We equip and service scanning rooms in libraries and archives, where operators still turn every page by hand.
We want an automatic book scanning robot for a table top, so that one person can watch several machines.

1. We need 60 a year. Our own technicians will assemble and repair them with hand tools. This is a premium product: care of the books comes before price, but we can't carry large tooling costs.
2. It takes books of up to 8 kg and 90 mm thick, with pages 310 to 400 mm high and 170 to 250 mm wide.
3. Bindings are fragile. No book may be opened beyond 125 degrees.
4. It turns and records at least 1,500 pages an hour, one leaf at a time. A leaf can weigh 50 g.
5. Both open pages are recorded square-on and in focus from the first leaf to the last, at 300 pixels per inch or better, without glare from coated paper.
6. It passes a door 1,000 mm clear with the operator's screen lifted off. It is at most 1,350 mm high and 1,200 mm deep, and weighs less than 120 kg.
7. It runs from single-phase mains of 110 to 240 V and draws no more than 500 W.
8. One control within the operator's reach stops all movement. Nothing may drop onto the book when the power fails.
9. It survives rough hands: 100 N on the screen, 100 N rearward on whatever stands nearest the operator in front of the book, 80 N on the surfaces beside the book, and 50 N on the part that turns the pages.
10. The operator's screen has a VESA 100 mount and must be movable by hand.
11. No lubricant may reach the paper.

---

**Keeping the page still while the book changes**

The 125 degree limit rules out a flat bed under one overhead camera. I lay the book in a V of 110 degrees, so each page slopes at 35 degrees, and each page gets its own camera looking square at it from 600 mm.

A fixed V would be simplest, but a 90 mm stack moves from one side to the other during the job. The page surface would then wander by up to 90 mm in 600, which ruins both focus and scale. So each half of the cradle moves square to its own plate, over 100 mm. Lowering one half by 90 mm also moves its inner edge sideways by 90 × sin 35° = 52 mm, and the middle of the spine gap by 26 mm. A carriage under both halves therefore centres the book, 60 mm each way.

The worst lift has the whole book on one half. With 3 kg allowed for the half itself, that is 11 kg × 9.81 × cos 35° = 88 N. A NEMA 17 actuator with a Tr8x2 through screw is rated at 150 N here. The 2 mm lead locks itself, so the book stays up without power. Two MGN12 rails guide each half.

The plates are only 180 mm wide along the spine, so that clamps and air nozzles can close in on shorter books. A 400 mm book overhangs by 110 mm at each end. Limp covers will sag there, which stays open: the plates need slip-on extensions for tall books.

**One leaf, and only one**

A friction roller would be cheap, but it drags on old paper. I use air. A nozzle at each end of the book loosens the top leaves, a small paddle bends an edge, and a vacuum head lifts one leaf. Ribs on its face corrugate the leaf, so that a second one shears off, and a laser edge sensor counts what has been lifted. Clear fingers hold the pages at the gutter and open while the leaf passes.

The face has 40 holes of 5 mm, which is 785 mm². At the blower's 6 kPa they pull 4.7 N, against 0.5 N for a 50 g leaf. Leaks will take part of that margin.

Fingers and nozzles stand on two gantries that close in, the rear one by 90 mm and the front one by 68 mm. With 90 mm at the front too, the open tower would come within 6 mm of its slot's edge, where a finger needs 25 mm. Stopping 22 mm sooner leaves 28 mm, and still 25 mm if the guide runs on by 2.5 mm to its end stop. The nozzle heads are 434 mm apart when open and 276 mm when closed, which covers the page heights. The nozzles also slide 125 mm down the slope by hand to suit the page width.

**The arm that carries the leaf over**

A cartesian gantry over the book would leave beams in the cameras' view. A plain swinging arm of fixed radius can't follow pages whose width varies by 80 mm. So the arm swings about an axis parallel to the spine, 120 degrees in all, and also changes length by 190 mm. The head rolls to lie flat on either page and shifts 90 mm along the spine. Between leaves the arm parks out of sight.

I estimate the arm at 3.7 kg, to be weighed. A counterweight on a 55 mm crank would need about 7 kg to give the same 3.9 N m as a spring, so I use the spring. It should leave at most 2.5 N m unbalanced, which is also to be tested. Reaching 120°/s in 0.2 s with the whole mass at the wrist's farthest radius takes 3.7 × 0.318² × 10.5 = 3.9 N m, so the drive needs 6.4 N m. A 2 N m NEMA 23 motor can't do that directly. Through 18 and 90 teeth it is rated at 8 N m at the arm. Two 6004 bearings carry the shaft.

- **Reach:** without wheel and motor the sliding mass is at most 3 kg, so about 30 N of weight and, with the same 0.2 s ramp, 3 × 0.15 / 0.2 = 2 N to accelerate. The Tr8x8 screw gives 40 N at full speed. A finer screw would hold itself but be too slow, so this motor has a brake.
- **Roll:** about 0.3 kg hanging 0.1 m off the axis needs 0.3 N m. The 3:1 belt drive is set to 0.5 N m.
- **Depth:** the tube carries the weight, so the small screw's 25 N only meets friction.

The vacuum passes through the wrist housing between two lip seals, so no hose winds round the roll axis.

**Sixty machines, no moulds**

The frame is welded from steel tube, mostly 20 × 20 × 2, with 1 mm steel skins welded on as shear panels. Removable covers are laser-cut and bent sheet, which asks for straight folds and screws at the sides. The mechanism is mostly flat 6061 aluminium plate, cut by laser, then drilled and tapped. Nearly all that plate is matt black, to keep reflections out of the pictures. The vacuum head, nozzle heads and console housing have ducts or hollows that would each need a costly mould. At 60 a year I print them in PA12 powder. Rails, motors, belts, supplies, cameras and the screen's arm are bought.

**Wires, stopping and access**

Supplies, computer and motion board stand on one tray that draws out to the rear. The wrist's hose and leads share a free loop of 510 mm, which spans 450 mm at the arm's farthest. Cradle leads run under the deck with a loop at each slide.

The stop button, within reach on the front of the housing, drops a safety relay that cuts the drives. Brakes on swing, reach and roll then fall in. The swing brake holds 1.3 × 5 = 6.5 N m against the 2.5 N m left by the spring. The reach brake holds 190 N against 30 N, and the roll brake 0.25 × 3 = 0.75 N m against 0.3 N m.

The cradle and both gantries are built on their bed on the bench, slid in from the front and bolted down. The deck, the swing drive and the arm follow. Then come cameras, lamps and electronics, and the covers last. Bed and drive plate have wide holes, so that the arm's axis can be set to the spine before tightening.

**Check against the list**

- **Tooling and hand tools:** no part needs a mould, met. Most joints for service are screws, but bearings are pressed in and the suction face is glued on. Which of these come as ready-made spares has to be settled. Cost: not costed.
- **Books:** 8 kg, 90 mm and the page sizes are met by the lift drives and travels above. Loading a 400 mm book with the front gantry's shorter travel is to be tried.
- **Opening:** 110 degrees, met.
- **Speed:** about 190 degrees of swing takes 1.6 s, six accelerations 1.2 s, lengthening the arm by 78 mm over the turned page 0.5 s more, closing the fingers 0.5 s and the exposure 0.3 s. That is 4.1 s of the 4.8 s allowed for two pages. To be tested with real paper, as is the lifting of single leaves.
- **Pictures:** a 400 × 250 mm page at 300 pixels per inch needs 14 megapixels, and each camera has 71. Framing, focus and the crossed polarisers against glare are to be tested.
- **Size:** 1,210 mm high and about 1,015 mm deep over the brake cap. It is about 907 mm wide with the screen's wall bracket left on. The limits are 1,350, 1,200 and 1,000 mm, so met.
- **Mass:** I budget 91 kg, but the pieces add up to about 103 kg. Under 120 kg either way, to be weighed.
- **Mains:** both supplies take 110 to 240 V, met. Together they can give 400 + 150 = 550 W, so the loads have to be added up and capped, then measured against the 500 W.
- **Stopping:** met for the arm by the relay and its brakes, and for the cradle by the self-locking lifts. A lifted leaf is let go and falls on the book. That stays open: the head needs a vacuum reserve, or the buyer has to allow it. The open fingers are held only by friction in their gearboxes, to be tested.
- **100 N in front of the book:** at the guard's top edge, 391 mm above the guide blocks, it makes 39 N m, or 850 N on each of two blocks 46 mm apart. They bear that, at about 5.9 kN static each. The guard's own 3 mm sheet narrows to 60 mm where it is screwed to the tower. About 9 N m there makes 100 MPa, against 160 MPa at yield. Met for guides and guard. The tower's printed cover, which stands further forward, is to be tested. The drive screw's motor takes the push endwise: its bearings' axial rating has to be checked against 100 N, or a thrust bearing added.
- **80 N beside the book:** over the 338 mm between skin and deck post, the 20 mm rim alone would see 84 MPa, against 140 MPa at yield. Met there; the longer slot edges are to be tested.
- **50 N on the head:** at the front end of the head, fully forward, it puts about 23 N m on the single reach guide. That is about two thirds of what such a block bears, and the arm's length adds a second moment of 50 × 0.222 = 11 N m there. Together they take over nine tenths of its rating, before the arm's own weight, so this isn't shown: the guide needs a second block or a larger size, then a test.
- **100 N on the screen:** with the screen's own weight this is 131 N, which needs an arm rated for at least 131 / 9.81 = 13.4 kg. One for 8 kg would bear only 78 N, so I take one for 15 kg, or 147 N. Still missed at the side wall: the three screws, their standoffs and the 3 mm plate behind them have to be worked out again for that load at the arm's full reach.
- **Screen mount:** VESA 100 on three hand-moved swivels, met.
- **Lubricant:** the clamps' bearings are shielded and greased for life, and the others must be ordered so. The open guides and screws need a dry lubricant or drip guards, and are to be watched in test.

Besides the other open points above, two weak spots remain. The model below still fixes the screen's arm to the side wall as for an arm of 8 kg, and I won't release it until that fixing is worked out. And left of its parked pose the arm could reach the side window, so the controller must hold the reach under 110 mm there.

design.py (build123d, millimetres) builds the pieces and their assembly, and ends with product, the parts list, where each made piece names the folder of its shop programs. Part 1 of 6:

FILE: design.py
"""Automatic book scanning robot: a V cradle, a four-axis page turning arm and two cameras in a sheet metal housing."""

import functools
from math import atan2, cos, degrees, dist, hypot, radians, sin, tan

from build123d import *


UP, DOWN, LEFT, RIGHT, FRONT, REAR = (0, 0, 1), (0, 0, -1), (-1, 0, 0), (1, 0, 0), (0, -1, 0), (0, 1, 0)
SIDES = (1, -1)
ALONG = Rot(-90, 0, 0)  # lays the axis of a round piece along the book's spine
HALF_TURN = Rot(0, 0, 180)
PITCH = {2.5: 0.45, 3: 0.5, 4: 0.7, 5: 0.8, 6: 1, 8: 1.25, 10: 1.5}
CLEAR = {2.5: 2.9, 3: 3.4, 4: 4.5, 5: 5.5, 6: 6.6, 10: 11}
CLINCH = {3: (4.2, 6.3, 1.5), 4: (5.4, 7.9, 2)}  # self-clinching nuts: shank, body, height
STANDOFF = {3: 4.2, 4: 7.1, 6: 8.7}
RIVET_NUT = {4: (6, 10.5), 5: (7, 11.5)}  # blind rivet nuts: body, length
NEMA = {11: (28, 23, 22, 2.5), 17: (42, 31, 22, 3), 23: (56.4, 47.14, 38.1, 4)}  # frame, hole square, pilot, screw
NEMA_THREAD, SHAFT_FLAT, BRAKE = {11: 3.5, 17: 4.5}, 0.5, {17: (39, 14), 23: (54, 37)}  # power-off brakes: diameter, length
BELT_SET = 2  # a belt's motor slides so far each way in its slots, to put the belt on and to tension it
BEARING = {685: (5, 6.9, 11, 5), 6805: (25, 28.8, 37, 7), 6004: (20, 27, 42, 12)}  # bore, inner ring, outside, width
JOURNAL_FIT, BEARING_FLANGE = 0.01, (12.5, 1)  # k5; F685
RAIL_W, RAIL_H, RAIL_PITCH, RAIL_SEAT, STOP_L, STOP_H = 12, 8, 25, 3.5, 4.75, 3  # MGN12 rail
BLOCK_L, BLOCK_W, GUIDE_H, BLOCK_HOLES, BLOCK_THREAD = 45.4, 27, 13, 20, 3.5  # MGN12H block
BLOCK_PAIR, OVERRUN = 46, 2.5  # two blocks in line; a driven guide runs so far past each end of its range before it meets its stop
PULLEY = {  # over the teeth, flanges, hub, bore; width between the flanges, length. Only the motors' pulleys have flanges
    "GT2 20": (12.2, 16, 16, 5, 7, 16), "GT2 30": (18.6, 23, 16, 6, 7, 16), "3M 18": (16.4, 22, 22, 8, 18, 29),
    "GT2 30 plain": (18.6, 0, 16, 5, 7, 16), "GT2 60": (37.7, 0, 35, 25, 7, 16), "3M 90": (85.2, 0, 40, 25, 18, 30)}
PROBE_D, PROBE_L, LONG_PROBE_L = 8, 40, 70  # inductive sensors M8x1, range 4
PROBE_GAP, FLAG_GAP = OVERRUN + 0.5, 2  # to a target that runs at the sensor, and to one that passes it
DOWEL_FIT, PIN_SLIP, KEY_FIT = 0.012, 0.03, 0.02  # m6 pins in H7 holes, and the oversize reamer for their free ends; parallel keys in P9 slots
SLIDING_FIT, DIAMOND_LAND, DIAMOND_FLANK = -0.01, 0.25, 30  # g6; a diamond pin's lands, as a share of its diameter, and the slope of its flanks

# Housing
HEIGHT, BODY, BACK, SOLE, DECK = 1210, 399.5, 480, 30, 297
SKIN_T, STEEL_T, ALU_T = 1, 1.2, 1.5
INNER = BODY - SKIN_T
COVER_X = INNER - 0.5  # the bent covers slide in between the coated skins
CORNER, SEAM = 20, 2.5  # the facets on the front corners of hood and nose
NOSE = [(-425, SOLE), (-503, 190), (-435, DECK)]  # (y, z): sole, tip, deck edge
NOSE_SIDE = [(-403, SOLE), (-490.4, 209.8)]  # where its facet meets the skin
NOSE_R = 10
HOOD = [(-330, 915), (-362, 893), (-460, 972), (-460, 1137), (-330, HEIGHT), (BACK, HEIGHT), (BACK, 1164)]
HOOD_SIDE = [(-440, 955.9), (-440, 1148.2)]
HOOD_R, HOOD_FLANGE = 40, 48
NOTCH = (-68, 698, 40)  # y, z, radius
PANEL_X, PANEL_GAP = 420, 19
PANEL = [(BACK, 62, 0), (-383, 62, 20), (-443, 165, 22), NOTCH, (-420, 992, 25), (-420, 1126, 25), (-316, 1185, 25), (BACK, 1185, 45)]
PANEL_SCREWS = [(470, 1111), (470, 773), (470, 435), (470, 93), (435, 73), (46, 73), (-355, 954)]
LONG_SCREWS = {"top": [(-284, 1173), (69, 1173), (423, 1173)], "nose": [(-338, 73), (-358, 257)]}  # through panel and skin: top and nose come off by themselves
RIM_SPLIT = -250
WINDOW = [(-225, 304, 20), (280, 304, 20), (280, 729, 20), (72, 729, 20)]
PANE_T, PANE_LAP = 4, 8
SKIN_SCREWS = {  # (y, z) under the side panels
    "hood": [(-384, 985), (-402, 1065), (-362, 1142)],
    "deck": [(40, 280), (160, 280), (280, 280)],
    "lamp tray": [(-300, 944), (0, 944), (270, 944)],
}
SKIN_WINDOWS, SKIN_WINDOW_Z = [(-300, -95), (-15, 125), (155, 290)], (975, 1110)  # for lightness, behind the side panels
FRONT_VENT = (300, 105, 3.5, 7.9, 18)  # middle, length, width, pitch, count
SIDE_VENT = ((-444, 220), 34, 3.5, 8.7, 9)
RECESS = (222, 196, 33)  # half widths and height of the light's recess in the nose
SILL_Y, SILL_H = -412, 62
STRIP_L, STRIP_H, STRIP_Z, LENS_T = 368, 9, 49, 3
INLAY_T, INLAY_R = 2, 8
HOOD_PANEL, CHIN_PANEL, BADGE = (722, 127), (730, 94), (175, 78)
BADGE_AT, BUTTONS_AT, BUTTON_D = (288, 65), [(-116, 91), (-71, 91)], 19
GLASS_ROOM = 1
SCREEN, SCREEN_AT, SCREEN_GLASS = (191, 125, 8), (-261.5, 124.5), (157, 91)
SCREEN_BOX, SCREEN_HOLES = (140, 38, 14, 34), (82, 26, -52)
WEDGE_X, WEDGE_TOP, WEDGE_REAR, WEDGE_WALL, WEDGE_R = (-367, -148), 360, -293, 3, 8
WEDGE_SCREWS = [(x, y) for x in (-360, -155) for y in (-400, -340)]
WELL_X, SLOT_X, SLOT_Y, WELL_R = 374, -57, (-406, 205), 12  # the gantries' slots in the deck
WELL_Y = (-233, 13)  # the cradle's well runs from skin to skin, so that 25 stay free for a finger at both ends of the centring
DECK_FLANGE, WELL_RIM, DECK_SCREW_X, DECK_SCREW_Z = 30, 20, (-250, 0, 250), DECK - 15
WALL_Y, CEILING = 310, 925  # rear face of the bulkhead; underside of the lamp tray
ARM_PORT, HOSE_PORT, PORT_D = (-125, 335), (-110, 213), 32  # grommets for the hub's leads in the bulkhead, and for the wrist's hose and leads in the deck
REAR_SILL, SCREEN_PORT, VIDEO_PORT_D = 130, (SCREEN_AT[0], -370), 28  # an HDMI plug passes the bare hole
BRAKE_CAP = (80, 35)  # over the swing motor's brake

# Welded frame
TUBE, TUBE_WALL, TUBE_R, FOOT_TUBE_W = 20, 2, 3, 30
FLOOR_TOP, FRAME_TOP = SOLE + STEEL_T, 1160
UPRIGHT_X, UPRIGHT_Y = INNER - TUBE / 2, (WALL_Y + TUBE / 2, 467)
UPRIGHT_HOLES = (170, 400, 640, 880, 1120)
TOP_RAIL_L = 500
CROSS_HOLES = (-210, -160, -40, 40, 160, 210)
FOOT_X, FOOT_Y, FOOT_D, BUSH_D, BUSH_L = (363, 290), (-345, 400), 45, 16, 23
FAN, FAN_T, FAN_HOLES, FAN_AT, FAN_GRILLE = 92, 25, 82.5, (260, 190), (5, 7.5, 11)  # the grille's slots: width, pitch, count
PARTITION_T, LEAD_NOTCH = 1, (-56, 186, 14)

# Cradle. In a half's own frame x runs up its plate and z stands square on it.
SPINE_Y, APEX_Z, V_ANGLE = -110, 405, 110
SLOPE = (180 - V_ANGLE) / 2
PAGE_PLANE, BOOK_T = 14, 100
CRADLE_HALF, CHEEK_T, PLATE_T = 90, 5, 2
PLATE_S, PLATE_FLANGE = (18, 306), 33
CHEEK = [(18, 0), (307, 0, 4), (314, -9, 4), (289, -37), (273, -41), (211, -96), (215, -108, 10), (202, -127, 10), (182, -125), (124, -172),
         (86, -200, 6), (75, -186), (64, -126, 3), (-18, -142, 4), (-65, -110, 8), (-45, -82, 4), (-35, -87), (-10, -81, 15), (18, -54, 8)]
LUGS, LUG_W, LUG_H = (91, 145.5, 200, 254.5), 11, 7
CHEEK_SLOT, CHEEK_EYE = (238, -54), (-7, -98)
KNOB_AT, PLATE_SCREW_AT = (237, -23), (80, -23)
STRIP_T, STRIP_DEPTH, APRON = 2, 37, [(298, -21), (212, -97)]
TIES, TIE_D, TIE_THREAD = [(175, -112), (150, -79)], 10, 13
TIE_GROOVE = (9, 2)  # for the hooks of the cover springs
PAD_T, PAD_S, COVER_T = LUG_H + 1, (21, 285), 3  # the pad stands above the lugs and grips the book's cover
LIFT_UP = 7  # an empty half reaches the plane of the pages
LIFT_DOWN = BOOK_T - LIFT_UP
COVER_PLATE, COVER_LIP, COVER_EYE = [(24, 62), (237, 62), (262, 39), (308, 39)], (33, 7), (282, 9, 5)  # half of the cover clamp; its toe lies at the book's joint
COVER_PIVOT, COVER_LIFT, COVER_EAR_S, COVER_HOOK, HINGE_BAR, HINGE_PIN = (300, -8), 15, (295, 305), (243, 5.5), 12, (4, 16, 10)
COVER_SPRING, COVER_HOOK_D = (13, 1.4, 37.25, 74), 3  # outside, wire, coils, free length: two of 30 N press the toe on the cover with 7.5 N
LIFT_BLOCK_AT, LIFT_RAIL_L = (100, -150), 160
STOP_NOTCH = (RAIL_W + 6, 18, 2)  # in the plate's flanges, where the lift rails' end stops pass: width, depth, corner
LIFT_Y, LIFT_PROBE_Y, LIFT_SCREW_D, LIFT_SCREW_END = -35, 20, 8, -271
CROSS_N, CROSS_S, CROSS_BOLTS, CROSS_T = -218, (115, 200), (125, 160), 8
SCREW_BLOCK = (16, 28, 10)  # bar, length, top above the tie rod
CARRIER_HALF, CARRIER_T = CRADLE_HALF - GUIDE_H - CHEEK_T, CHEEK_T
BED_Z, BED_T, BED_TUBES, BED_BOLT_X, BED_END = 150, 6, 115, 160, 355
DECK_POST, POST_PAD = (16, 117), 3  # they carry the free corners of deck and nose
BED_TOP, BRACE_L = BED_Z + BED_T, BED_Z - FLOOR_TOP - 2 * TUBE
CARRIAGE_Z, CARRIAGE_T, CARRIAGE_X, CARRIAGE_BOLTS = BED_TOP + GUIDE_H, 8, 115, (-104, -40, 40, 104)
CARRIER = [(0, 262, 0), (100, 332, 0), (122, 366, 5), (156, 390, 5), (196, 347, 0), (215, 346, 3), (220, 330, 0), (267, 330, 0), (272, 339, 2),
           (310, 295, 6), (310, 246, 6), (240, 215, 0), (CARRIAGE_X, CARRIAGE_Z, 0)]
CENTRING, CENTRING_RAIL_L, CENTRING_RAIL_Y, CENTRING_BLOCK_X = 60, 340, 55, 80
CENTRING_Z, CENTRING_MOTOR_X, CENTRING_NUT_X, BRACKET_T = 212, -188, -102, 3

# Gantries. In a gantry's own frame y runs from its plate's outer face toward the book.
HAND_ROOM = 22  # the front gantry stops opening so much sooner, so that 25 stay free for a finger between its tower and the slot's edge
GANTRY_Y, GANTRY_T, FORMAT, FORMAT_RAIL_L = 235, 6, (90 - HAND_ROOM, 90), (196 - HAND_ROOM, 196)  # travels and rails: front, rear
GANTRY = [(-42, CARRIAGE_Z, 3), (90, CARRIAGE_Z, 10), (138, 110, 8), (348, 257, 8), (332, 291, 5), (300, 291, 5), (285, 268, 10), (42, 268, 10), (42, 432, 4), (-42, 432, 4)]
GANTRY_FOOT_L, GANTRY_FOOT_T, GUSSET = 96, 16, [(-55, 272, 20), (-96, 190, 6)]  # the clamp's cheeks run down to the foot and brace the tower
FORMAT_X, FORMAT_Z, FORMAT_MOTOR_Y, FORMAT_PROBE_Z = 52, 184, -28, 214
CLAMP_Y, CLAMP_Z, CLAMP_BELT, CLAMP_SWING = -23, 448, 200, 95  # the finger tips land at 90; the rest bends the leaf to 3 N
CLAMP_X, CLAMP_CHEEK_T, CLAMP_CHEEK_R = 16, 6, 12.5
CLAMP_BOLTS, CLAMP_STOP = (185, 285, 355, 422), (3, 12, 13)  # heights; the pin on which the open clamp homes, and its height over the shaft
GEARMOTOR, GEARMOTOR_PCD, GEARMOTOR_OFFSET = (37, 70, 12, 6, 22), 31, 7  # 37D: diameter, length, boss, shaft, its length
CLAMP_HUB, CLAMP_HUB_L, LEAF_T, LEAF_W, LEAF_Z = (30, 14, 17), 25, 0.5, 24, (5, 76)
KEEPER_T, KEEPER_Z, KEEPER_BOW, LEAF_PRELOAD = 1.5, (18, 30, 50), 3, 0.3
FINGER_Z, FINGER_S, FINGER_T, FINGER_APEX, FINGER_DIP = (56, 101), (4, 34), 2, 26, 4  # set tip down, they lie nearly flat once the leaf is bent
FINGER_SCREWS = (61, 71)
TOWER_X, TOWER_Y, TOWER_Z, TOWER_WALL = 46, -55, (286, 446), 2.5
TOWER_FACE, TOWER_SCREWS = (35, 8, 330, 434), [(x, z) for x in (-36, 36) for z in (305, 350)]
GUARD_X, GUARD_Z, GUARD_Y, GUARD_SCREW_Z, GUARD_T, GUARD_LEAN = 42, (461, 532, 560), -8, 436, 3, 5
CRANK, CRANK_WALL, CRANK_X, CRANK_KNEE, CRANK_TOP, CRANK_L, CRANK_GAP = 30, 2, 204, 450, 481, 216, 1
SHOE, SHOE_T = [(CRANK / 2, 180), (55, 188, 10), (110, 214, 4), (110, 243, 4), (CRANK / 2, 243, 4)], 6  # down the slope and down the leg
SEPARATOR_BLOCK_AT, SEPARATOR_RAIL_L, PLUNGER_AT, PLUNGER = (40, 228), 226, (40, 200), (8, 22, 3.5, 2)  # its drag of 11 N holds the crank's 3 N, and a hand slides it
SEPARATOR_SET, NOZZLE = 125, (1.2, 50, 86)  # travel down the slope, for pages of 280 to 150; width and ends of the air slot
SEPARATOR = (36, 48, 91, 5, 11)  # width, depth, height, corner, chin
SEPARATOR_HOLES, COUNTER, COUNTER_AT, COUNTER_HOLES = {"front": (28, 66), "rear": (8, 46)}, (32, 21, 11), (6, 82.5), (25.4, -7.5)  # the leaf counter stands above the pages
SEPARATOR_UNIT_Y, LEAD_WAY = {"front": -5, "rear": 0}, (10, 6, 5)  # channel for the unit's lead: out, beside the screws, width
PADDLE_SWING, PADDLE_TOE, PADDLE_OUT, PADDLE_T = 45, 55, 20, 7

# Arm. In its own frame z runs along the lead screw and x toward the head tube.
SWING_Z, ARM_LEAN, SWING_RANGE, REACH_RANGE, DEPTH = 452, 49, (-75, 45), (-40, 150), 90
TUBE_AT, WRIST_TURN, HEAD_TURN = (125, 142), 29, 59
SLIDE_Y, SLIDE_T = 236, 6
SLIDE = [(24, -112, 6), (48, -112, 6), (48, 110, 15), (107, 97, 10), (177, 86, 6), (200, 128, 6), (150, 163, 15), (134, 190, 8), (120, 205, 8),
         (-43, 268, 6), (-50, 251, 6), (-12, 232, 8), (24, 190, 15)]
SLIDE_WINDOW, SLIDE_EYE = [(54, 135, 6), (92, 126, 6), (104, 186, 6), (54, 208, 6)], (117, 193)
REACH_RAIL_X, REACH_RAIL_L, REACH_BLOCK_Z = 36.5, 250, 70
ROD_Y, ROD_D, ROD_Z, POST_Z, POST_D, COLLAR = 265, 8, (-85, 281), 238, 16, (14, 22)
HUB_Y, HUB_X, HUB_Z, HUB_WALL_Z, HUB_WALL_Y = (288, 296), (-24, 50), (-22, 120), 112, 243
HUB_BOSS, HUB_PILOT, HUB_DOWEL = (36, 271), 6, (4, 12, 8.5)  # diameter and front of the draw bolt's boss; pin and its radius
REACH_PROBE_Z, ROLL_FLAG, ROLL_PROBE_R, ROLL_HOME = 42.5, (42, 1), 36, -65
WRIST_Y, WRIST_D, WRIST_PCD, SEAL = 190, 50, 43.5, (32, 4)
ROLL_CENTRES, ROLL_PULLEY_Y = 48.3, 246  # GT2 belt of 180, 20 and 60 teeth
ROLL_SPACER_L = ROLL_PULLEY_Y - SLIDE_Y
ROLL_TUBE_Y, ROLL_BORE, ROLL_RUN, ROLL_SHOULDER, ROLL_WAIST = (34, 269), 18, 24.94, (28.5, 4), (23.5, 7, 10)
KEY_Y, HEAD_KEY, KEY_PLAY, KEY_DEPTH = 155, (6, 6, 16), 0.15, 2.2  # DIN 6885
SLEEVE_Y, SLEEVE_D, SLEEVE_RING, SLEEVE_BORE, BUSH_W = (113, 133, 139, 185), (31, 33), 37, 28, 15
SLEEVE_WAIST, BUSH_Y = 26, (SLEEVE_Y[0] + 12, SLEEVE_Y[3] - BUSH_W)
CAP_D, CAP_T, CAP_SPIGOT, CAP_SEAT, CAP_BORE, CAP_DIMPLE = 40, 4, 7, 19, 8, 3.1
PUSH_Y, PUSH_D, PUSH_BORE, PUSH_THREAD, PUSH_SCREW_Y, DEPTH_SCREW_Y = (26, 138), 12, 7, (8, 10), 30, 40
HEAD = [(-37, -39, 6), (-29, -30, 4), (3, -21, 3), (22, -68, 0), (26.5, -72, 0), (26.5, -152, 2), (7, -153, 3)]
HEAD_Y, HEAD_WALL, SOCKET_Y, SOCKET_D = (-119, 35), 2.5, 23, 36
SCOOP = [(4, -24), (27, -22), (27, -67), (21, -68)]
FACE, FACE_Z, FACE_HOLE, FACE_GRID = (70, 150, 2.5), -112, 5, (12, 18, 5, 8)
SKIRT_T, SKIRT_W, SKIRT_FLARE, SKIRT_ROOT = 0.2, 16, 30, (5, 1.2)  # the skirts lean outward and stand 5 above the ribs: 3 N a mm

# Swing drive behind the bulkhead
DRIVE_Y, DRIVE_T, DRIVE_TUBES, DRIVE_BOLT_X, SWING_SLOT = 350, 8, (375, 545), (-40, 160), 6
SWING_CENTRES, SWING_PULLEY_Y = 100.6, 346  # 3MGT belt of 375, 18 and 90 teeth
SHAFT_D, HOUSING_D, HOUSING_L, FLANGE_D, FLANGE_PCD, SPACER_L = 25, 52, 48, 72, 62, 20
SWING_BEARING_Y = (352, 384)
BALANCE_Y, BALANCE_T, BALANCE_R, BALANCE_TURN, ANCHOR_Z, SPRING_Y, PIN_D = 416, 5, 55, -28, 642, 433, 10
SHAFT_BORE, SWING_KEY, SWING_KEY_Y, KEY_SEAT, CRANK_DOWEL = 8.5, (8, 7, 25), 332, 4, (3, 10, 7)  # DIN 6885
POST_THREAD, BUMPER_D, BUMPER_L, STOP_ANGLE = 10, 16, 12, 18
FLAG_R, FLAG_W, FLAG_ARC = 70, 10, 36  # the flag covers its sensor from the parked arm to the left stop
SWING_HOME = 12
SPRING_D, SPRING_WIRE, SPRING_COILS, SPRING_FREE = 20, 1.8, 24, 76  # 0.74 N/mm: it balances the arm within 2.5 N m in every pose

# Optics and electrics
PAGE_MIDDLE, CAMERA_RANGE, CAMERA, LENS, CAMERA_HOLES, CAMERA_STEP = 150, 600, (80, 70), (70, 75), (50, 36), 12
BEAM_Z, CAMERA_PLATE_T = FRAME_TOP - 1.5 * TUBE, 5
BEAM_Y = SPINE_Y + CAMERA[0] / 2 + CAMERA_PLATE_T + TUBE / 2
LAMP, LAMP_Y, LAMP_HOLES = (470, 130, 12), 152, (400, 90)
POLARISER_T, LENS_THREAD, LENS_FILTER = 0.5, (62, 4), (66, 6, 2.5)  # crossed polarisers on lamps and lenses take out the glare of coated paper
GAUGES_X, GAUGE, GAUGE_HOLES = (-80, 0, 80), (24, 60, 44), 44
TRAY_Y, TRAY_Z, TRAY_X, TRAY_BOLT_X, TRAY_BOLT_Z = 335, (660, 1120), 374, 360, (680, 1100)
TRAY_PORT_Z, TRAY_PORT_D, TAB_T = 1040, 50, TRAY_Y - WALL_Y - TUBE
TRAY_UNITS = {"Drive supply": ((-250, 760), (215, 115, 30), (150, 50)), "Camera supply": ((-250, 900), (159, 97, 30), (120, 40)),
              "Safety relay": ((-250, 1030), (90, 45, 70), (70, 25)), "Computer": ((200, 1030), (180, 120, 48), (100, 100)),
              "Fuse block": ((-110, 900), (50, 80, 35), (36, 66))}
BOARD, BOARD_AT, BOARD_POSTS = (260, 170, 1.6), (232, 790), 10
BOARD_HOLES = [(x, y) for x in (-124, 0, 124) for y in (-79, 79)] + [(110, -15), (-17, -23), (-92, -23)]  # the last three back the fuses
SOCKET_ROWS = {  # the board's keyed sockets: height of the row: (pitch, names from left to right)
    -73: (26, ["front format", "rear format", "right lift", "left lift", None, "centring", "depth", "roll", "reach"]),
    -2: (23, ["paddle", "pressure blower", "front clamp", "rear clamp", "vacuum blower", "valve", None, "swing", "relay", "supply"]),
    73: (16, ["leaf", "front format home", "rear format home", "right lift home", "left lift home", "centring home", "swing home", None,
              "reach home", "right height", "laser", "left height", "computer", "front lamp", "rear lamp"]),
    46: (14, ["right fan", "left fan", "light strip", "roll home", *[None] * 12]),
}
SOCKETS = {name: ((k - (len(names) - 1) / 2) * pitch, y) for y, (pitch, names) in SOCKET_ROWS.items() for k, name in enumerate(names) if name}
BLOWERS, BLOWER_D, BLOWER_H, BLOWER_PCD, LUG_T = [(-250, 225), (250, 225)], 110, 70, 130, 3
VALVE_AT, FILTER_AT, TEE_AT, AIR_LUGS, AIR_PORT = (-100, 260), (-100, 160), (290, 60), 70, (40, 30)
INLET_AT, SOCKET_AT, INLET_HOLES, WASHER_T, STUD_L = (-300, 82), (300, 82), 44, 0.5, 10
MAINS_D, CLIP_X, CLIP_T, CLIP_REACH = 7, CROSS_HOLES[0], 1, 12

# Monitor and its arm
WALL_PLATE, WALL_SCREWS, MONITOR_PORT = (6, 86, 121, 247, 5), [(26, 234), (68, 234), (47, 134)], (105, 182)
SWIVELS, SWIVEL_Z, SWIVEL_RANGE, SWIVEL_D = [(466, 46), (548, 98), (570, -255)], (206, 247, 531), (60, 100, 45), 38
MONITOR, MONITOR_AT, MONITOR_GLASS, VESA = (449, 269, 22), (570, -320, 531), (414, 233), 100
MONITOR_PLATE, MONITOR_PLATE_T = (15, 127, 100, 260), 3


def spot(x, y, z, way):
    """The place of a screw: the middle of the face that its head bears on, and the way that its head looks."""
    return Location(Plane((x, y, z), z_dir=way))


def sunk(places, depth):
    return [p * Pos(0, 0, -depth) for p in places]


def behind(places, depth):
    """The places on the far side of a wall of that depth, looking the other way."""
    return [p * Pos(0, 0, -depth) * Rot(180, 0, 0) for p in places]


def each(frames, places):
    return [f * p for f in frames for p in places]


def square(a, b=None):
    return [(i * a / 2, j * (b or a) / 2) for i in SIDES for j in SIDES]


def ring(d, count, start=0):
    return [(d / 2 * cos(radians(start + 360 * k / count)), d / 2 * sin(radians(start + 360 * k / count))) for k in range(count)]


def on_top(points, z=0):
    return [Pos(x, y, z) for x, y in points]


def slant(a, b):
    """The plane of a front facet that runs from (y, z) = a up to b, looking outward."""
    return Plane((0, *a), x_dir=RIGHT, z_dir=(0, a[1] - b[1], b[0] - a[0]))


def rail_holes(length):
    count = int((length - 20) // RAIL_PITCH) + 1
    return [(k - (count - 1) / 2) * RAIL_PITCH for k in range(count)]


def rail_screws(length, *which):
    return [Pos(rail_holes(length)[k], 0, RAIL_SEAT) for k in which]


def block_screws(grip):
    return on_top(square(BLOCK_HOLES), GUIDE_H + grip)


def motor_screws(size, grip):
    return on_top(square(NEMA[size][1]), grip)


def skin_screws(which, x=BODY):
    return [spot(s * x, y, z, (s, 0, 0)) for s in SIDES for y, z in which]


# Frames of the sub-assemblies
FOREHEAD, BROW, CHIN, BREAST, BELLY = slant(*HOOD[3:5]), slant(*HOOD[2:4]), slant(*HOOD[1:3]), slant(*NOSE[1:]), slant(*NOSE[:2])
CONSOLE = BREAST.location * Pos(*SCREEN_AT, 0)
SPINE = Pos(0, SPINE_Y, 0)
HALF = Pos(0, 0, APEX_Z) * Rot(0, -SLOPE, 0)
HALVES = [SPINE * HALF, SPINE * HALF_TURN * HALF]  # right, left
COVER_TILT = degrees(atan2(COVER_T, COVER_PIVOT[0] - COVER_PLATE[0][0]))  # it lies flat on a cover, and on its toe without one
COVER_HINGE = Pos(COVER_PIVOT[0], 0, COVER_PIVOT[1])
COVER, COVER_OPEN = (COVER_HINGE * Rot(0, a - COVER_TILT, 0) * COVER_HINGE.inverse() for a in (0, COVER_LIFT))
TOWERS = [SPINE * Pos(0, HAND_ROOM - GANTRY_Y, 0), SPINE * HALF_TURN * Pos(0, -GANTRY_Y, 0)]  # front, rear
GANTRIES = [TOWERS[0], SPINE * Pos(0, GANTRY_Y - GANTRY_T, 0)]
FORMAT_DRIVES = [Pos(FORMAT_X, 0, 0) * t for t in TOWERS]
CRANKS = [Pos(CRANK_X, 0, CRANK_KNEE) * t * Pos(0, -CRANK / 2 - CRANK_GAP, 0) for t in TOWERS]
CRANK_TUBES = [Pos(c.position) for c in CRANKS]
CRANK_SLOPE = Rot(0, 180 - SLOPE, 0)  # the crank's long leg stands square to the right plate
CRANK_LEGS = each(CRANK_TUBES, [CRANK_SLOPE])
SEPARATORS = [c * Pos(0, 0, CRANK_TOP - CRANK_KNEE) for c in CRANKS]
CLAMPS = [t * Pos(0, CLAMP_Y, CLAMP_Z) for t in TOWERS]
SWING = Pos(0, 0, SWING_Z)
ARM = SWING * Rot(0, -ARM_LEAN, 0)
WRIST_ON_SLIDE = Pos(TUBE_AT[0], 0, TUBE_AT[1]) * Rot(0, WRIST_TURN, 0)
WRIST = ARM * WRIST_ON_SLIDE
ROLL = ARM * Pos(TUBE_AT[0], 0, TUBE_AT[1]) * Rot(0, HEAD_TURN, 0)
BALANCE = SWING * Rot(0, BALANCE_TURN, 0)
CAMERA_ON_PLATE = HALF_TURN * HALF * Pos(PAGE_MIDDLE, 0, PAGE_PLANE + CAMERA_RANGE)  # the right camera looks at the left page
CAMERA_MOUNTS = [SPINE, SPINE * HALF_TURN * Pos(0, -CAMERA[0] - CAMERA_PLATE_T, 0)]
CAMERAS = [SPINE * CAMERA_ON_PLATE, SPINE * HALF_TURN * CAMERA_ON_PLATE * HALF_TURN]
TRAY = Plane((0, TRAY_Y + ALU_T, 0), x_dir=LEFT, z_dir=REAR).location

# Places of guides and motors, each in the frame of the piece that carries it
LIFT_RAIL_N = LIFT_BLOCK_AT[1] + (LIFT_UP - LIFT_DOWN) / 2
LIFT_RAILS = [Plane((LIFT_BLOCK_AT[0], s * (CARRIER_HALF + CARRIER_T), LIFT_RAIL_N), x_dir=UP, z_dir=(0, s, 0)).location for s in SIDES]
LIFT_BLOCKS = [r * Pos(LIFT_BLOCK_AT[1] - LIFT_RAIL_N, 0, 0) for r in LIFT_RAILS]
LIFT_MOTOR = Pos(TIES[1][0], LIFT_Y, CROSS_N - CROSS_T)
LIFT_PROBE = Pos(TIES[0][0], LIFT_PROBE_Y, TIES[0][1] - LIFT_DOWN - TIE_D / 2 - PROBE_GAP)
LIFT_EYE = Pos(TIES[1][0], LIFT_Y, TIES[1][1])
EAR_Y = COVER_PLATE[-1][1] - PLATE_T / 2
HINGE_HALF = EAR_Y - PLATE_T / 2 - 0.3
HINGE_ENDS = [COVER_HINGE * spot(0, s * HINGE_HALF, 0, (0, s, 0)) for s in SIDES]
COVER_HOOKS = [COVER_OPEN.inverse() * spot(COVER_HOOK[0], s * EAR_Y, -PLATE_T - COVER_HOOK[1], (0, s, 0)) for s in SIDES]
COVER_SPRING_ENDS = [((COVER * hook).position, Vector(TIES[0][0], hook.position.Y, TIES[0][1])) for hook in COVER_HOOKS]
APRON_FACE = Plane((APRON[0][0], 0, APRON[0][1]), x_dir=REAR, z_dir=(APRON[0][1] - APRON[1][1], 0, APRON[1][0] - APRON[0][0]))
DECK_POSTS = [Pos(SLOT_X - 4, y - s * 20, BED_TOP) for y, s in zip(WELL_Y, SIDES)]
CENTRING_RAILS = [Pos(0, s * CENTRING_RAIL_Y, BED_TOP) for s in SIDES]
CENTRING_BLOCKS = each(CENTRING_RAILS, [Pos(s * CENTRING_BLOCK_X, 0, 0) for s in SIDES])
CENTRING_MOTOR = Plane((CENTRING_MOTOR_X, 0, CENTRING_Z), x_dir=REAR, z_dir=RIGHT).location
CENTRING_NUT = Plane((CENTRING_NUT_X, 0, CENTRING_Z), x_dir=REAR, z_dir=RIGHT).location
CENTRING_PROBE = spot(-CARRIAGE_X - CENTRING - PROBE_GAP, 0, CARRIAGE_Z + CARRIAGE_T / 2, RIGHT)
FORMAT_MIDDLE = Plane((0, -GANTRY_FOOT_L / 2, BED_TOP), x_dir=REAR, z_dir=UP).location
FORMAT_BLOCKS = [FORMAT_MIDDLE * Pos(s * BLOCK_PAIR / 2, 0, 0) for s in SIDES]
FORMAT_RAILS = [t * FORMAT_MIDDLE * Pos(travel / 2, 0, 0) for t, travel in zip(TOWERS, FORMAT)]
FORMAT_MOTOR = Pos(0, FORMAT_MOTOR_Y, FORMAT_Z) * ALONG
FORMAT_NUT = Pos(0, 0, FORMAT_Z) * ALONG
FORMAT_PROBE = spot(0, -PROBE_GAP, FORMAT_PROBE_Z, REAR)
SEPARATOR_GUIDES = [leg * Plane((SEPARATOR_BLOCK_AT[0], s * (CRANK / 2 + CRANK_GAP), SEPARATOR_BLOCK_AT[1]), x_dir=RIGHT, z_dir=(0, -s, 0)).location for leg, s in zip(CRANK_LEGS, SIDES)]
SEPARATOR_RAILS = [g * Pos((BLOCK_PAIR + SEPARATOR_SET) / 2, 0, 0) for g in SEPARATOR_GUIDES]
SEPARATOR_BLOCKS = [[g, g * Pos(BLOCK_PAIR, 0, 0)] for g in SEPARATOR_GUIDES]
PLUNGERS = [leg * spot(PLUNGER_AT[0], s * (CRANK / 2 + CRANK_GAP), PLUNGER_AT[1], (0, s, 0)) for leg, s in zip(CRANK_LEGS, SIDES)]
CLAMP_MOTOR = Plane((CLAMP_X, 0, -CLAMP_BELT), x_dir=REAR, z_dir=RIGHT).location
CLAMP_AXIS = Plane((0, 0, 0), x_dir=REAR, z_dir=RIGHT).location
CLAMP_STOP_PIN = spot(-CLAMP_X - CLAMP_CHEEK_T, -CLAMP_HUB[1] / 2 - CLAMP_STOP[0] / 2, CLAMP_STOP[2], RIGHT)
CLAMP_PULLEYS = [Pos(CLAMP_X + CLAMP_CHEEK_T + 18.5, 0, z) * CLAMP_AXIS * Rot(0, 180, 0) for z in (0, -CLAMP_BELT)]
ROLL_PULLEYS = [Pos(x, ROLL_PULLEY_Y, 0) * ALONG * Rot(0, 0, -90) for x in (0, ROLL_CENTRES)]
SWING_PULLEYS = [Pos(0, SWING_PULLEY_Y, 0) * Rot(90, 0, 0), Pos(SWING_CENTRES, SWING_PULLEY_Y - 20, 0) * ALONG]
FINGER_SET = Pos(0, FINGER_APEX, FINGER_Z[1]) * Rot(-FINGER_DIP, 0, 0) * Pos(0, 0, -FINGER_Z[1])
FINGERS = [FINGER_SET * Rot(0, 0, -90 + s * V_ANGLE / 2) for s in SIDES]
REACH_RAIL_Z = REACH_BLOCK_Z - sum(REACH_RANGE) / 2
REACH_RAIL = Plane((REACH_RAIL_X, SLIDE_Y + SLIDE_T, REACH_RAIL_Z), x_dir=UP, z_dir=REAR).location
REACH_BLOCK = REACH_RAIL * Pos(REACH_BLOCK_Z - REACH_RAIL_Z, 0, 0)
REACH_MOTOR = Pos(0, ROD_Y, HUB_WALL_Z) * Rot(0, 0, -90)
REACH_PROBE = spot(REACH_RAIL_X, SLIDE_Y + SLIDE_T + RAIL_H + STOP_H + FLAG_GAP + 0.5, REACH_PROBE_Z, FRONT)  # sees the rail's end stop from there to the end of the travel
COLLAR_Z = HUB_WALL_Z + 2 - REACH_RANGE[0] + OVERRUN
ROLL_MOTOR = Pos(ROLL_CENTRES, SLIDE_Y, 0) * ALONG * HALF_TURN
MOTOR_CAP = Pos(0, ROLL_TUBE_Y[1] + CAP_T, 0) * Rot(90, 0, 0)
DEPTH_MOTOR = MOTOR_CAP * Pos(0, 0, -ROLL_FLAG[1])
ROLL_PROBE = spot(TUBE_AT[0], MOTOR_CAP.position.Y - FLAG_GAP, TUBE_AT[1] + ROLL_PROBE_R, REAR)
KEY_PLACE = Plane((0, KEY_Y, SLEEVE_D[1] / 2), x_dir=REAR, z_dir=UP).location
SWING_KEY_PLACE = Plane((0, SWING_KEY_Y, KEY_SEAT - SWING_KEY[1] - SHAFT_D / 2), x_dir=REAR, z_dir=DOWN).location
SWING_MOTOR = Pos(SWING_CENTRES, DRIVE_Y + DRIVE_T, 0) * Rot(90, 0, 0) * HALF_TURN
SWING_ENDS = [Rot(0, BALANCE_TURN - end, 0) for end in SWING_RANGE]
SWING_PROBE = Rot(0, BALANCE_TURN - SWING_HOME - FLAG_ARC, 0) * spot(0, BALANCE_Y - FLAG_GAP, FLAG_R, REAR)
SWING_POSTS = [spot(0, DRIVE_Y + DRIVE_T, ANCHOR_Z - SWING_Z, REAR),  # the spring's anchor, and the two stops
               *(end * Rot(0, s * STOP_ANGLE, 0) * spot(0, DRIVE_Y + DRIVE_T, BALANCE_R, REAR) for end, s in zip(SWING_ENDS, SIDES))]
SOLENOID = Plane((SEPARATOR[0] / 2, 0, sum(SEPARATOR_HOLES["rear"]) / 2), x_dir=REAR, z_dir=RIGHT).location
PADDLE = SOLENOID * Pos(0, 0, PADDLE_OUT) * Rot(0, 0, PADDLE_SWING)
LEAF_COUNTER = Plane((SEPARATOR[0] / 2, *COUNTER_AT), x_dir=REAR, z_dir=RIGHT).location
LEAF_SENSOR = Plane((-SEPARATOR[0] / 2, SEPARATOR_UNIT_Y["front"], sum(SEPARATOR_HOLES["front"]) / 2), x_dir=FRONT, z_dir=LEFT).location

# Places of the screws, each in the frame of the pieces that it joins
BED_BOLTS = [spot(x, y, BED_TOP, UP) for x, y in square(2 * BED_BOLT_X, 2 * BED_TUBES)]
STRINGER_BOLTS = [spot(0, s * (BED_END - 11), BED_TOP, UP) for s in SIDES]
DECK_POST_SCREWS = behind(DECK_POSTS, BED_T)
CENTRING_RAIL_SCREWS = each(CENTRING_RAILS, rail_screws(CENTRING_RAIL_L, 0, 5, 7, 12))
CENTRING_FOOT_SCREWS = [spot(CENTRING_MOTOR_X - 20, s * 22, BED_TOP + BRACKET_T, UP) for s in SIDES]
NUT_FOOT_SCREWS = [spot(CENTRING_NUT_X + 22, s * 16, CARRIAGE_Z + CARRIAGE_T + BRACKET_T, UP) for s in SIDES]
CENTRING_NUT_SCREWS = each([CENTRING_NUT], on_top(ring(25, 2), BRACKET_T))
CARRIAGE_SCREWS = [spot(x, s * (CARRIER_HALF + CARRIER_T), CARRIAGE_Z + CARRIAGE_T / 2, (0, s, 0)) for s in SIDES for x in CARRIAGE_BOLTS]
CROSS_SCREWS = [spot(x, s * (CARRIER_HALF + CARRIER_T), CROSS_N - CROSS_T / 2, (0, s, 0)) for s in SIDES for x in CROSS_BOLTS]
LIFT_RAIL_SCREWS = each(LIFT_RAILS, rail_screws(LIFT_RAIL_L, 0, 2, 5))
LIFT_BLOCK_SCREWS = each(LIFT_BLOCKS, block_screws(CHEEK_T))
TIE_BOLTS = [spot(x, s * (CRADLE_HALF + CHEEK_T), z, (0, s, 0)) for s in SIDES for x, z in TIES]
KNOBS, PLATE_SCREWS = ([spot(x, s * (CRADLE_HALF + CHEEK_T + STRIP_T), z, (0, s, 0)) for s in SIDES] for x, z in (KNOB_AT, PLATE_SCREW_AT))
PLATE_NUTS = behind(KNOBS + PLATE_SCREWS, STRIP_T + CHEEK_T + PLATE_T)
HINGE_SCREWS = [spot(COVER_PIVOT[0], s * 18, 0, UP) for s in SIDES]
EYE_SCREWS = [spot(0, 0, TIE_D / 2 + 5, UP), spot(LIFT_SCREW_D / 2 + 5, 0, -13, RIGHT)]
FORMAT_RAIL_SCREWS, FORMAT_END_SCREWS = ([each([rail], rail_screws(length, *which)) for rail, length in zip(FORMAT_RAILS, FORMAT_RAIL_L)] for which in ((4, 5, -1), (0, 1, -5)))
FORMAT_FOOT_SCREWS = [spot(s * 17, FORMAT_MOTOR_Y + 21, BED_TOP + BRACKET_T, UP) for s in SIDES]
FORMAT_NUT_SCREWS = each([FORMAT_NUT], on_top(ring(16, 2), GANTRY_T))
GANTRY_FOOT_SCREWS = [spot(s * (CLAMP_X + CLAMP_CHEEK_T), y - GANTRY_FOOT_L / 2, CARRIAGE_Z + GANTRY_FOOT_T / 2, (s, 0, 0)) for s in SIDES for y in (-41, 0, 41)]
CLAMP_CHEEK_SCREWS = {s: [spot(s * (CLAMP_X + CLAMP_CHEEK_T / 2), GANTRY_T, z, REAR) for z in CLAMP_BOLTS] for s in SIDES}
GEARMOTOR_HOLES = [Pos(x - GEARMOTOR_OFFSET, y, 0) for x, y in ring(GEARMOTOR_PCD, 6, 30)]
CLAMP_MOTOR_SCREWS = each([CLAMP_MOTOR * Pos(0, 0, CLAMP_CHEEK_T)], GEARMOTOR_HOLES[2:5])
GUARD_SCREWS = [spot(s * (CLAMP_X + CLAMP_CHEEK_T / 2), CLAMP_Y - CLAMP_CHEEK_R - GUARD_T, GUARD_SCREW_Z, FRONT) for s in SIDES]
COVER_SCREWS = [spot(x, GANTRY_T, z, REAR) for x, z in TOWER_SCREWS]
LEAF_SCREWS = [spot(s * 8, CLAMP_HUB[1] / 2 + LEAF_T + KEEPER_T, 11, REAR) for s in SIDES]
LEAF_TIP_SCREWS = [spot(0, CLAMP_HUB[1] / 2, z, FRONT) for z in FINGER_SCREWS]
HUB_SET_SCREWS = [spot(s * 7, -BEARING[685][0] / 2 - 4, 0, FRONT) for s in SIDES]
SEPARATOR_RAIL_SCREWS = [each([rail], rail_screws(SEPARATOR_RAIL_L, 0, 2, 7, 8)) for rail in SEPARATOR_RAILS]
SHOE_SCREWS = [each(blocks, block_screws(SHOE_T)) for blocks in SEPARATOR_BLOCKS]
UNIT_HOLES = on_top(ring(38, 2, 90), 5)
COUNTER_SCREWS = [Pos(s * COUNTER_HOLES[0] / 2, COUNTER_HOLES[1], COUNTER[2]) for s in SIDES]
DRIVE_BOLTS = [spot(x, DRIVE_Y + DRIVE_T, z - SWING_Z, REAR) for x in DRIVE_BOLT_X for z in DRIVE_TUBES]
FLANGE_SCREWS = on_top(ring(FLANGE_PCD, 4, 45), 2 * DRIVE_T)
SWING_HOUSING = Pos(0, DRIVE_Y, 0) * ALONG
HUB_PIN, DRAW_BOLT = spot(HUB_DOWEL[2], HUB_Y[1] - HUB_PILOT, 0, FRONT), spot(0, BALANCE_Y + BALANCE_T, 0, REAR)
CRANK_PINS = [spot(s * CRANK_DOWEL[2], BALANCE_Y + BALANCE_T, 0, REAR) for s in SIDES]
CLIP_SCREWS = [spot(CLIP_X, DRIVE_Y + CLIP_T, z, REAR) for z in DRIVE_TUBES]
CRANK_PIN_SCREW, POST_SCREWS = spot(0, BALANCE_Y, BALANCE_R, FRONT), behind(SWING_POSTS, DRIVE_T)
REACH_RAIL_SCREWS = each([REACH_RAIL], rail_screws(REACH_RAIL_L, 0, 3, 5, 9))
REACH_BLOCK_SCREWS = each([REACH_BLOCK], block_screws(12))
POST_SCREW = spot(0, SLIDE_Y, POST_Z, FRONT)
WRIST_HOUSING = Pos(0, WRIST_Y, 0) * ALONG
WRIST_L = SLIDE_Y - WRIST_Y
WRIST_SCREWS = on_top(ring(WRIST_PCD, 3), WRIST_L + SLIDE_T)
WRIST_PORT = Rot(0, 0, -90 - WRIST_TURN) * spot(-WRIST_D / 2, 0, WRIST_L / 2, LEFT)  # it looks down the slide
CAP_SET_SCREW = spot(0, ROLL_TUBE_Y[1] - CAP_SPIGOT / 2, CAP_SEAT / 2 + 3, UP)  # its point stands in a seat, and clocks the flag
PUSH_SCREW = spot(3.7 - SOCKET_D / 2, PUSH_SCREW_Y, 0, LEFT)  # it is threaded through both walls of the push tube
CAMERA_SCREWS = [spot(x, -CAMERA[0] / 2 - CAMERA_PLATE_T, LENS[1] + CAMERA[1] / 2 + z, FRONT) for x, z in square(*CAMERA_HOLES)]
BEAM_BOLTS = [spot(x, BEAM_Y - TUBE / 2 - CAMERA_PLATE_T, BEAM_Z, FRONT) for x in CROSS_HOLES if abs(x) > 100]
LAMPS = [Pos(0, SPINE_Y + s * LAMP_Y, CEILING) for s in SIDES]
LAMP_SCREWS = each(LAMPS, on_top(square(*LAMP_HOLES), ALU_T))
GAUGES = [Pos(x, SPINE_Y, CEILING + ALU_T) for x in GAUGES_X]
GAUGE_SCREWS = each(GAUGES, [spot(0, s * GAUGE_HOLES / 2, -ALU_T, DOWN) for s in SIDES])
UNIT_PLACES = {name: TRAY * Pos(-x, z, 0) for name, ((x, z), *_) in TRAY_UNITS.items()}
UNIT_SCREWS = [p for name, (*_, holes) in TRAY_UNITS.items() for p in behind(each([UNIT_PLACES[name]], on_top(square(*holes))), ALU_T)]
TRAY_SCREWS = [spot(s * TRAY_BOLT_X, TRAY_Y + ALU_T, z, REAR) for s in SIDES for z in TRAY_BOLT_Z]
BOARD_PLACE = TRAY * Pos(-BOARD_AT[0], BOARD_AT[1], BOARD_POSTS - ALU_T)
BOARD_SCREWS = each([BOARD_PLACE], on_top(BOARD_HOLES, BOARD[2]))
BLOWER_PLACES, AIR_PLACES = on_top(BLOWERS, FLOOR_TOP), on_top([VALVE_AT, FILTER_AT], FLOOR_TOP) + [Pos(*TEE_AT, FLOOR_TOP) * Rot(0, 0, 90)]
FLOOR_SCREWS = each(BLOWER_PLACES, on_top(ring(BLOWER_PCD, 3, 90), LUG_T)) + each(AIR_PLACES, on_top(ring(AIR_LUGS, 2, 90), LUG_T))
INLET, SOCKET = (Plane((x, BACK, z), x_dir=LEFT, z_dir=REAR).location for x, z in (INLET_AT, SOCKET_AT))
INLET_SCREWS = each([INLET, SOCKET], on_top(ring(INLET_HOLES, 2), 3))
FANS = [Pos(s * FAN_AT[0], WALL_Y, FAN_AT[1]) * Rot(90, 0, 0) for s in SIDES]
FAN_SCREWS = each(FANS, on_top(square(FAN_HOLES)))
FEET = [Pos(s * x, y, 0) for x, y in zip(FOOT_X, FOOT_Y) for s in SIDES]
BULKHEAD_SCREWS = [spot(s * UPRIGHT_X, WALL_Y - ALU_T, z, FRONT) for s in SIDES for z in UPRIGHT_HOLES if DECK < z < CEILING]
DECK_SCREWS = [spot(x, WALL_Y + PARTITION_T, DECK_SCREW_Z, REAR) for x in DECK_SCREW_X]
DECK_NUTS = behind(DECK_SCREWS, PARTITION_T + ALU_T + STEEL_T)
REAR_Y = UPRIGHT_Y[1] + TUBE / 2
REAR_SCREWS = [spot(s * UPRIGHT_X, REAR_Y + ALU_T, z, REAR) for s in SIDES for z in UPRIGHT_HOLES]
STUDS = [(spot(-240, BACK, 82, FRONT), STEEL_T), (spot(-200, BACK, 82, FRONT), STEEL_T),  # earth: the incoming wire, the bonding wires
         (spot(-200, REAR_Y + ALU_T, 200, FRONT), ALU_T), (spot(-260, TRAY_Y, 680, REAR), ALU_T),  # rear cover, tray
         (spot(-300, WALL_Y - ALU_T, 460, REAR), ALU_T), (spot(-200, 400, HEIGHT, DOWN), ALU_T)]  # bulkhead, top
SCREEN_UPPER, SCREEN_LOWER = ([CONSOLE * spot(s * SCREEN_HOLES[0], y, -t, DOWN) for s in SIDES] for y, t in zip(SCREEN_HOLES[1:], (WEDGE_WALL, STEEL_T)))
WEDGE_FOOT_SCREWS = [spot(x, y, DECK - STEEL_T, DOWN) for x, y in WEDGE_SCREWS]
BUTTONS = each([BREAST.location], on_top(BUTTONS_AT))
WALL_BOLTS = [spot(PANEL_X + WALL_PLATE[4], y, z, RIGHT) for y, z in WALL_SCREWS]
SCREEN_FACE = Pos(MONITOR_AT) * Rot(90, 0, 0)
MONITOR_BACK = MONITOR[2] + 10
VESA_SCREWS = behind(each([SCREEN_FACE], on_top(square(VESA))), MONITOR_BACK + 4)


# Features that many pieces share

def xz(y):
    """A sketch plane across the spine; a negative extrusion runs toward the rear."""
    return Plane.XZ.offset(-y)


def outline(corners):
    """A polygon; a third number at a corner is its radius."""
    face = Face(Wire.make_polygon([c[:2] for c in corners]))
    for c in corners:
        if len(c) > 2 and c[2]:
            face = face.fillet_2d(c[2], [face.vertices().sort_by_distance(c[:2])[0]])
    return face


def span(u0, u1, v0, v1, r=0):
    return outline([(u0, v0, r), (u1, v0, r), (u1, v1, r), (u0, v1, r)])


def slab(x0, x1, y0, y1, z0, z1, mode=Mode.ADD):
    add(Solid.make_box(x1 - x0, y1 - y0, z1 - z0, Plane((x0, y0, z0))), mode=mode)


def boss(d, z0, z1, places=(Location(),), mode=Mode.ADD):
    add([Solid.make_cylinder(d / 2, z1 - z0, Plane((0, 0, z0))).moved(p) for p in places], mode=mode)

def drill(places, d, depth):
    """Holes from each place down into the work."""
    boss(d, -depth, 0, places, Mode.SUBTRACT)


def tap(places, d, depth):
    """Blind threads, with the tap drill's run-out under them."""
    drill(places, d, depth)
    drill(places, round(d - PITCH[d], 1), depth + 3 * PITCH[d])


def slots(places, d, depth):
    """Holes drawn out along x, in which a belt's motor is set."""
    ends = [Edge.make_three_point_arc((s * BELT_SET, -s * d / 2), (s * (BELT_SET + d / 2), 0), (s * BELT_SET, s * d / 2)) for s in SIDES]
    shape = Face(Wire(ends + [Edge.make_line(a @ 1, b @ 0) for a, b in (ends, ends[::-1])]))
    add([Solid.extrude(shape, (0, 0, -depth)).moved(p) for p in places], mode=Mode.SUBTRACT)


def turned(*profile):
    """A solid of revolution about z through (diameter, z) corners."""
    revolve(Plane.XZ * outline([(d / 2, z) for d, z in profile]), Axis.Z)


def bushing(outer, inner, z0, z1, edge=0.3):
    turned((inner + 2 * edge, z0), (outer - 2 * edge, z0), (outer, z0 + edge), (outer, z1 - edge), (outer - 2 * edge, z1), (inner + 2 * edge, z1), (inner, z1 - edge), (inner, z0 + edge))


def hexagon(flats, z0, z1, mode=Mode.ADD):
    extrude(Plane.XY.offset(z0) * outline(ring(flats / cos(radians(30)), 6)), z1 - z0, dir=UP, mode=mode)


def across(a, b, half=COVER_X):
    """A facet of sheet that runs across the machine, from (y, z) = a to b."""
    return [(-half, *a), (half, *a), (half, *b), (-half, *b)]


def both(facet):
    return facet, [(-x, y, z) for x, y, z in facet]


def beside(corners, x=COVER_X):
    """The two flanges that lie against the side skins."""
    return both([(x, y, z) for y, z in corners])


def fold(thickness, metal, *facets, wide=None):
    """Bent sheet from the outlines of one of its faces. The metal lies on that side of the first facet; where two facets share an edge it is bent at a radius of one thickness, or at wide[facet]."""
    loops = [[Vector(p) for p in f] for f in facets]
    normal = lambda f: sum((a.cross(b) for a, b in zip(f, f[1:] + f[:1])), Vector()).normalized()
    edges = lambda f: list(zip(f, f[1:] + f[:1]))

    def shared(f, g):
        for i, (a, b) in enumerate(edges(f)):
            way = (b - a).normalized()
            for j, (c, d) in enumerate(edges(g)):
                reach = sorted(((c - a).dot(way), (d - a).dot(way)))
                if max((c - a).cross(way).length, (d - a).cross(way).length) < 1e-3 and min(reach[1], (b - a).length) - max(reach[0], 0) > 1:
                    return i, j, (d - c).dot(way) > 0

    if normal(loops[0]).dot(Vector(metal)) > 0:
        loops[0].reverse()
    setbacks, bends, solids = [{} for _ in loops], [], []
    for k in range(1, len(loops)):
        parent = next(p for p in range(k) if shared(loops[p], loops[k]))
        if shared(loops[parent], loops[k])[2]:
            loops[k].reverse()
        i, j, _ = shared(loops[parent], loops[k])
        n, m, (a, b) = normal(loops[parent]), normal(loops[k]), edges(loops[parent])[i]
        outside = n.cross(m).dot(b - a) > 0
        radius = (wide or {}).get(k, thickness) + thickness * outside
        setbacks[parent][i] = setbacks[k][j] = radius * tan(radians(n.get_angle(m)) / 2)
        bends.append((parent, i, k, j, radius if outside else -radius))
    flats = []
    for f, back in zip(loops, setbacks):
        n = normal(f)
        lines = [(a + n.cross(way := (b - a).normalized()) * back.get(i, 0), way) for i, (a, b) in enumerate(edges(f))]
        flats.append([p + u * ((q - p).cross(v).dot(n) / u.cross(v).dot(n)) for (p, u), (q, v) in zip(lines[-1:] + lines, lines)])
        solids.append(Solid.extrude(Face(Wire.make_polygon(flats[-1])), n * -thickness))
    for parent, i, k, j, radius in bends:
        (a, b), (c, d), n, m = edges(flats[parent])[i], edges(flats[k])[j], normal(loops[parent]), normal(loops[k])
        way = (b - a).normalized()
        start, end = max(0, (d - a).dot(way)), min((b - a).length, (c - a).dot(way))
        centre = a + way * start - n * radius
        arcs = [[centre + v * r for v in (n, (n + m).normalized(), m)] for r in (radius, radius - thickness)]
        rim = [Edge.make_three_point_arc(*arc) for arc in arcs] + [Edge.make_line(arcs[0][e], arcs[1][e]) for e in (0, 2)]
        solids.append(Solid.extrude(Face(Wire(rim)), way * (end - start)))
    add(solids[0].fuse(*solids[1:], tol=1e-4))


def tube(w, h, wall, r, z0, z1, place=Location()):
    section = span(-w / 2, w / 2, -h / 2, h / 2, r) - span(wall - w / 2, w / 2 - wall, wall - h / 2, h / 2 - wall, max(r - wall, 0))
    add(Solid.extrude(section.faces()[0].moved(Pos(0, 0, z0)), (0, 0, z1 - z0)).moved(place))


def skin_nuts(which, t):
    return behind(skin_screws((SKIN_SCREWS | LONG_SCREWS)[which]), BODY - COVER_X + t)


def stud_holes(*which):
    boss(4, 0, ALU_T, [STUDS[k][0] for k in which], Mode.SUBTRACT)


def nut_holes(places, d=4):
    """Holes for self-clinching nuts that stand at these places."""
    drill(places, CLINCH[d][0], 3)


def meet(a, b):
    """The (y, z) of the line in which two planes across the machine meet."""
    at = a.origin + a.y_dir * ((b.origin - a.origin).dot(b.z_dir) / a.y_dir.dot(b.z_dir))
    return at.Y, at.Z


def toward(a, b, length):
    return tuple(p + (q - p) * length / dist(a, b) for p, q in zip(a, b))
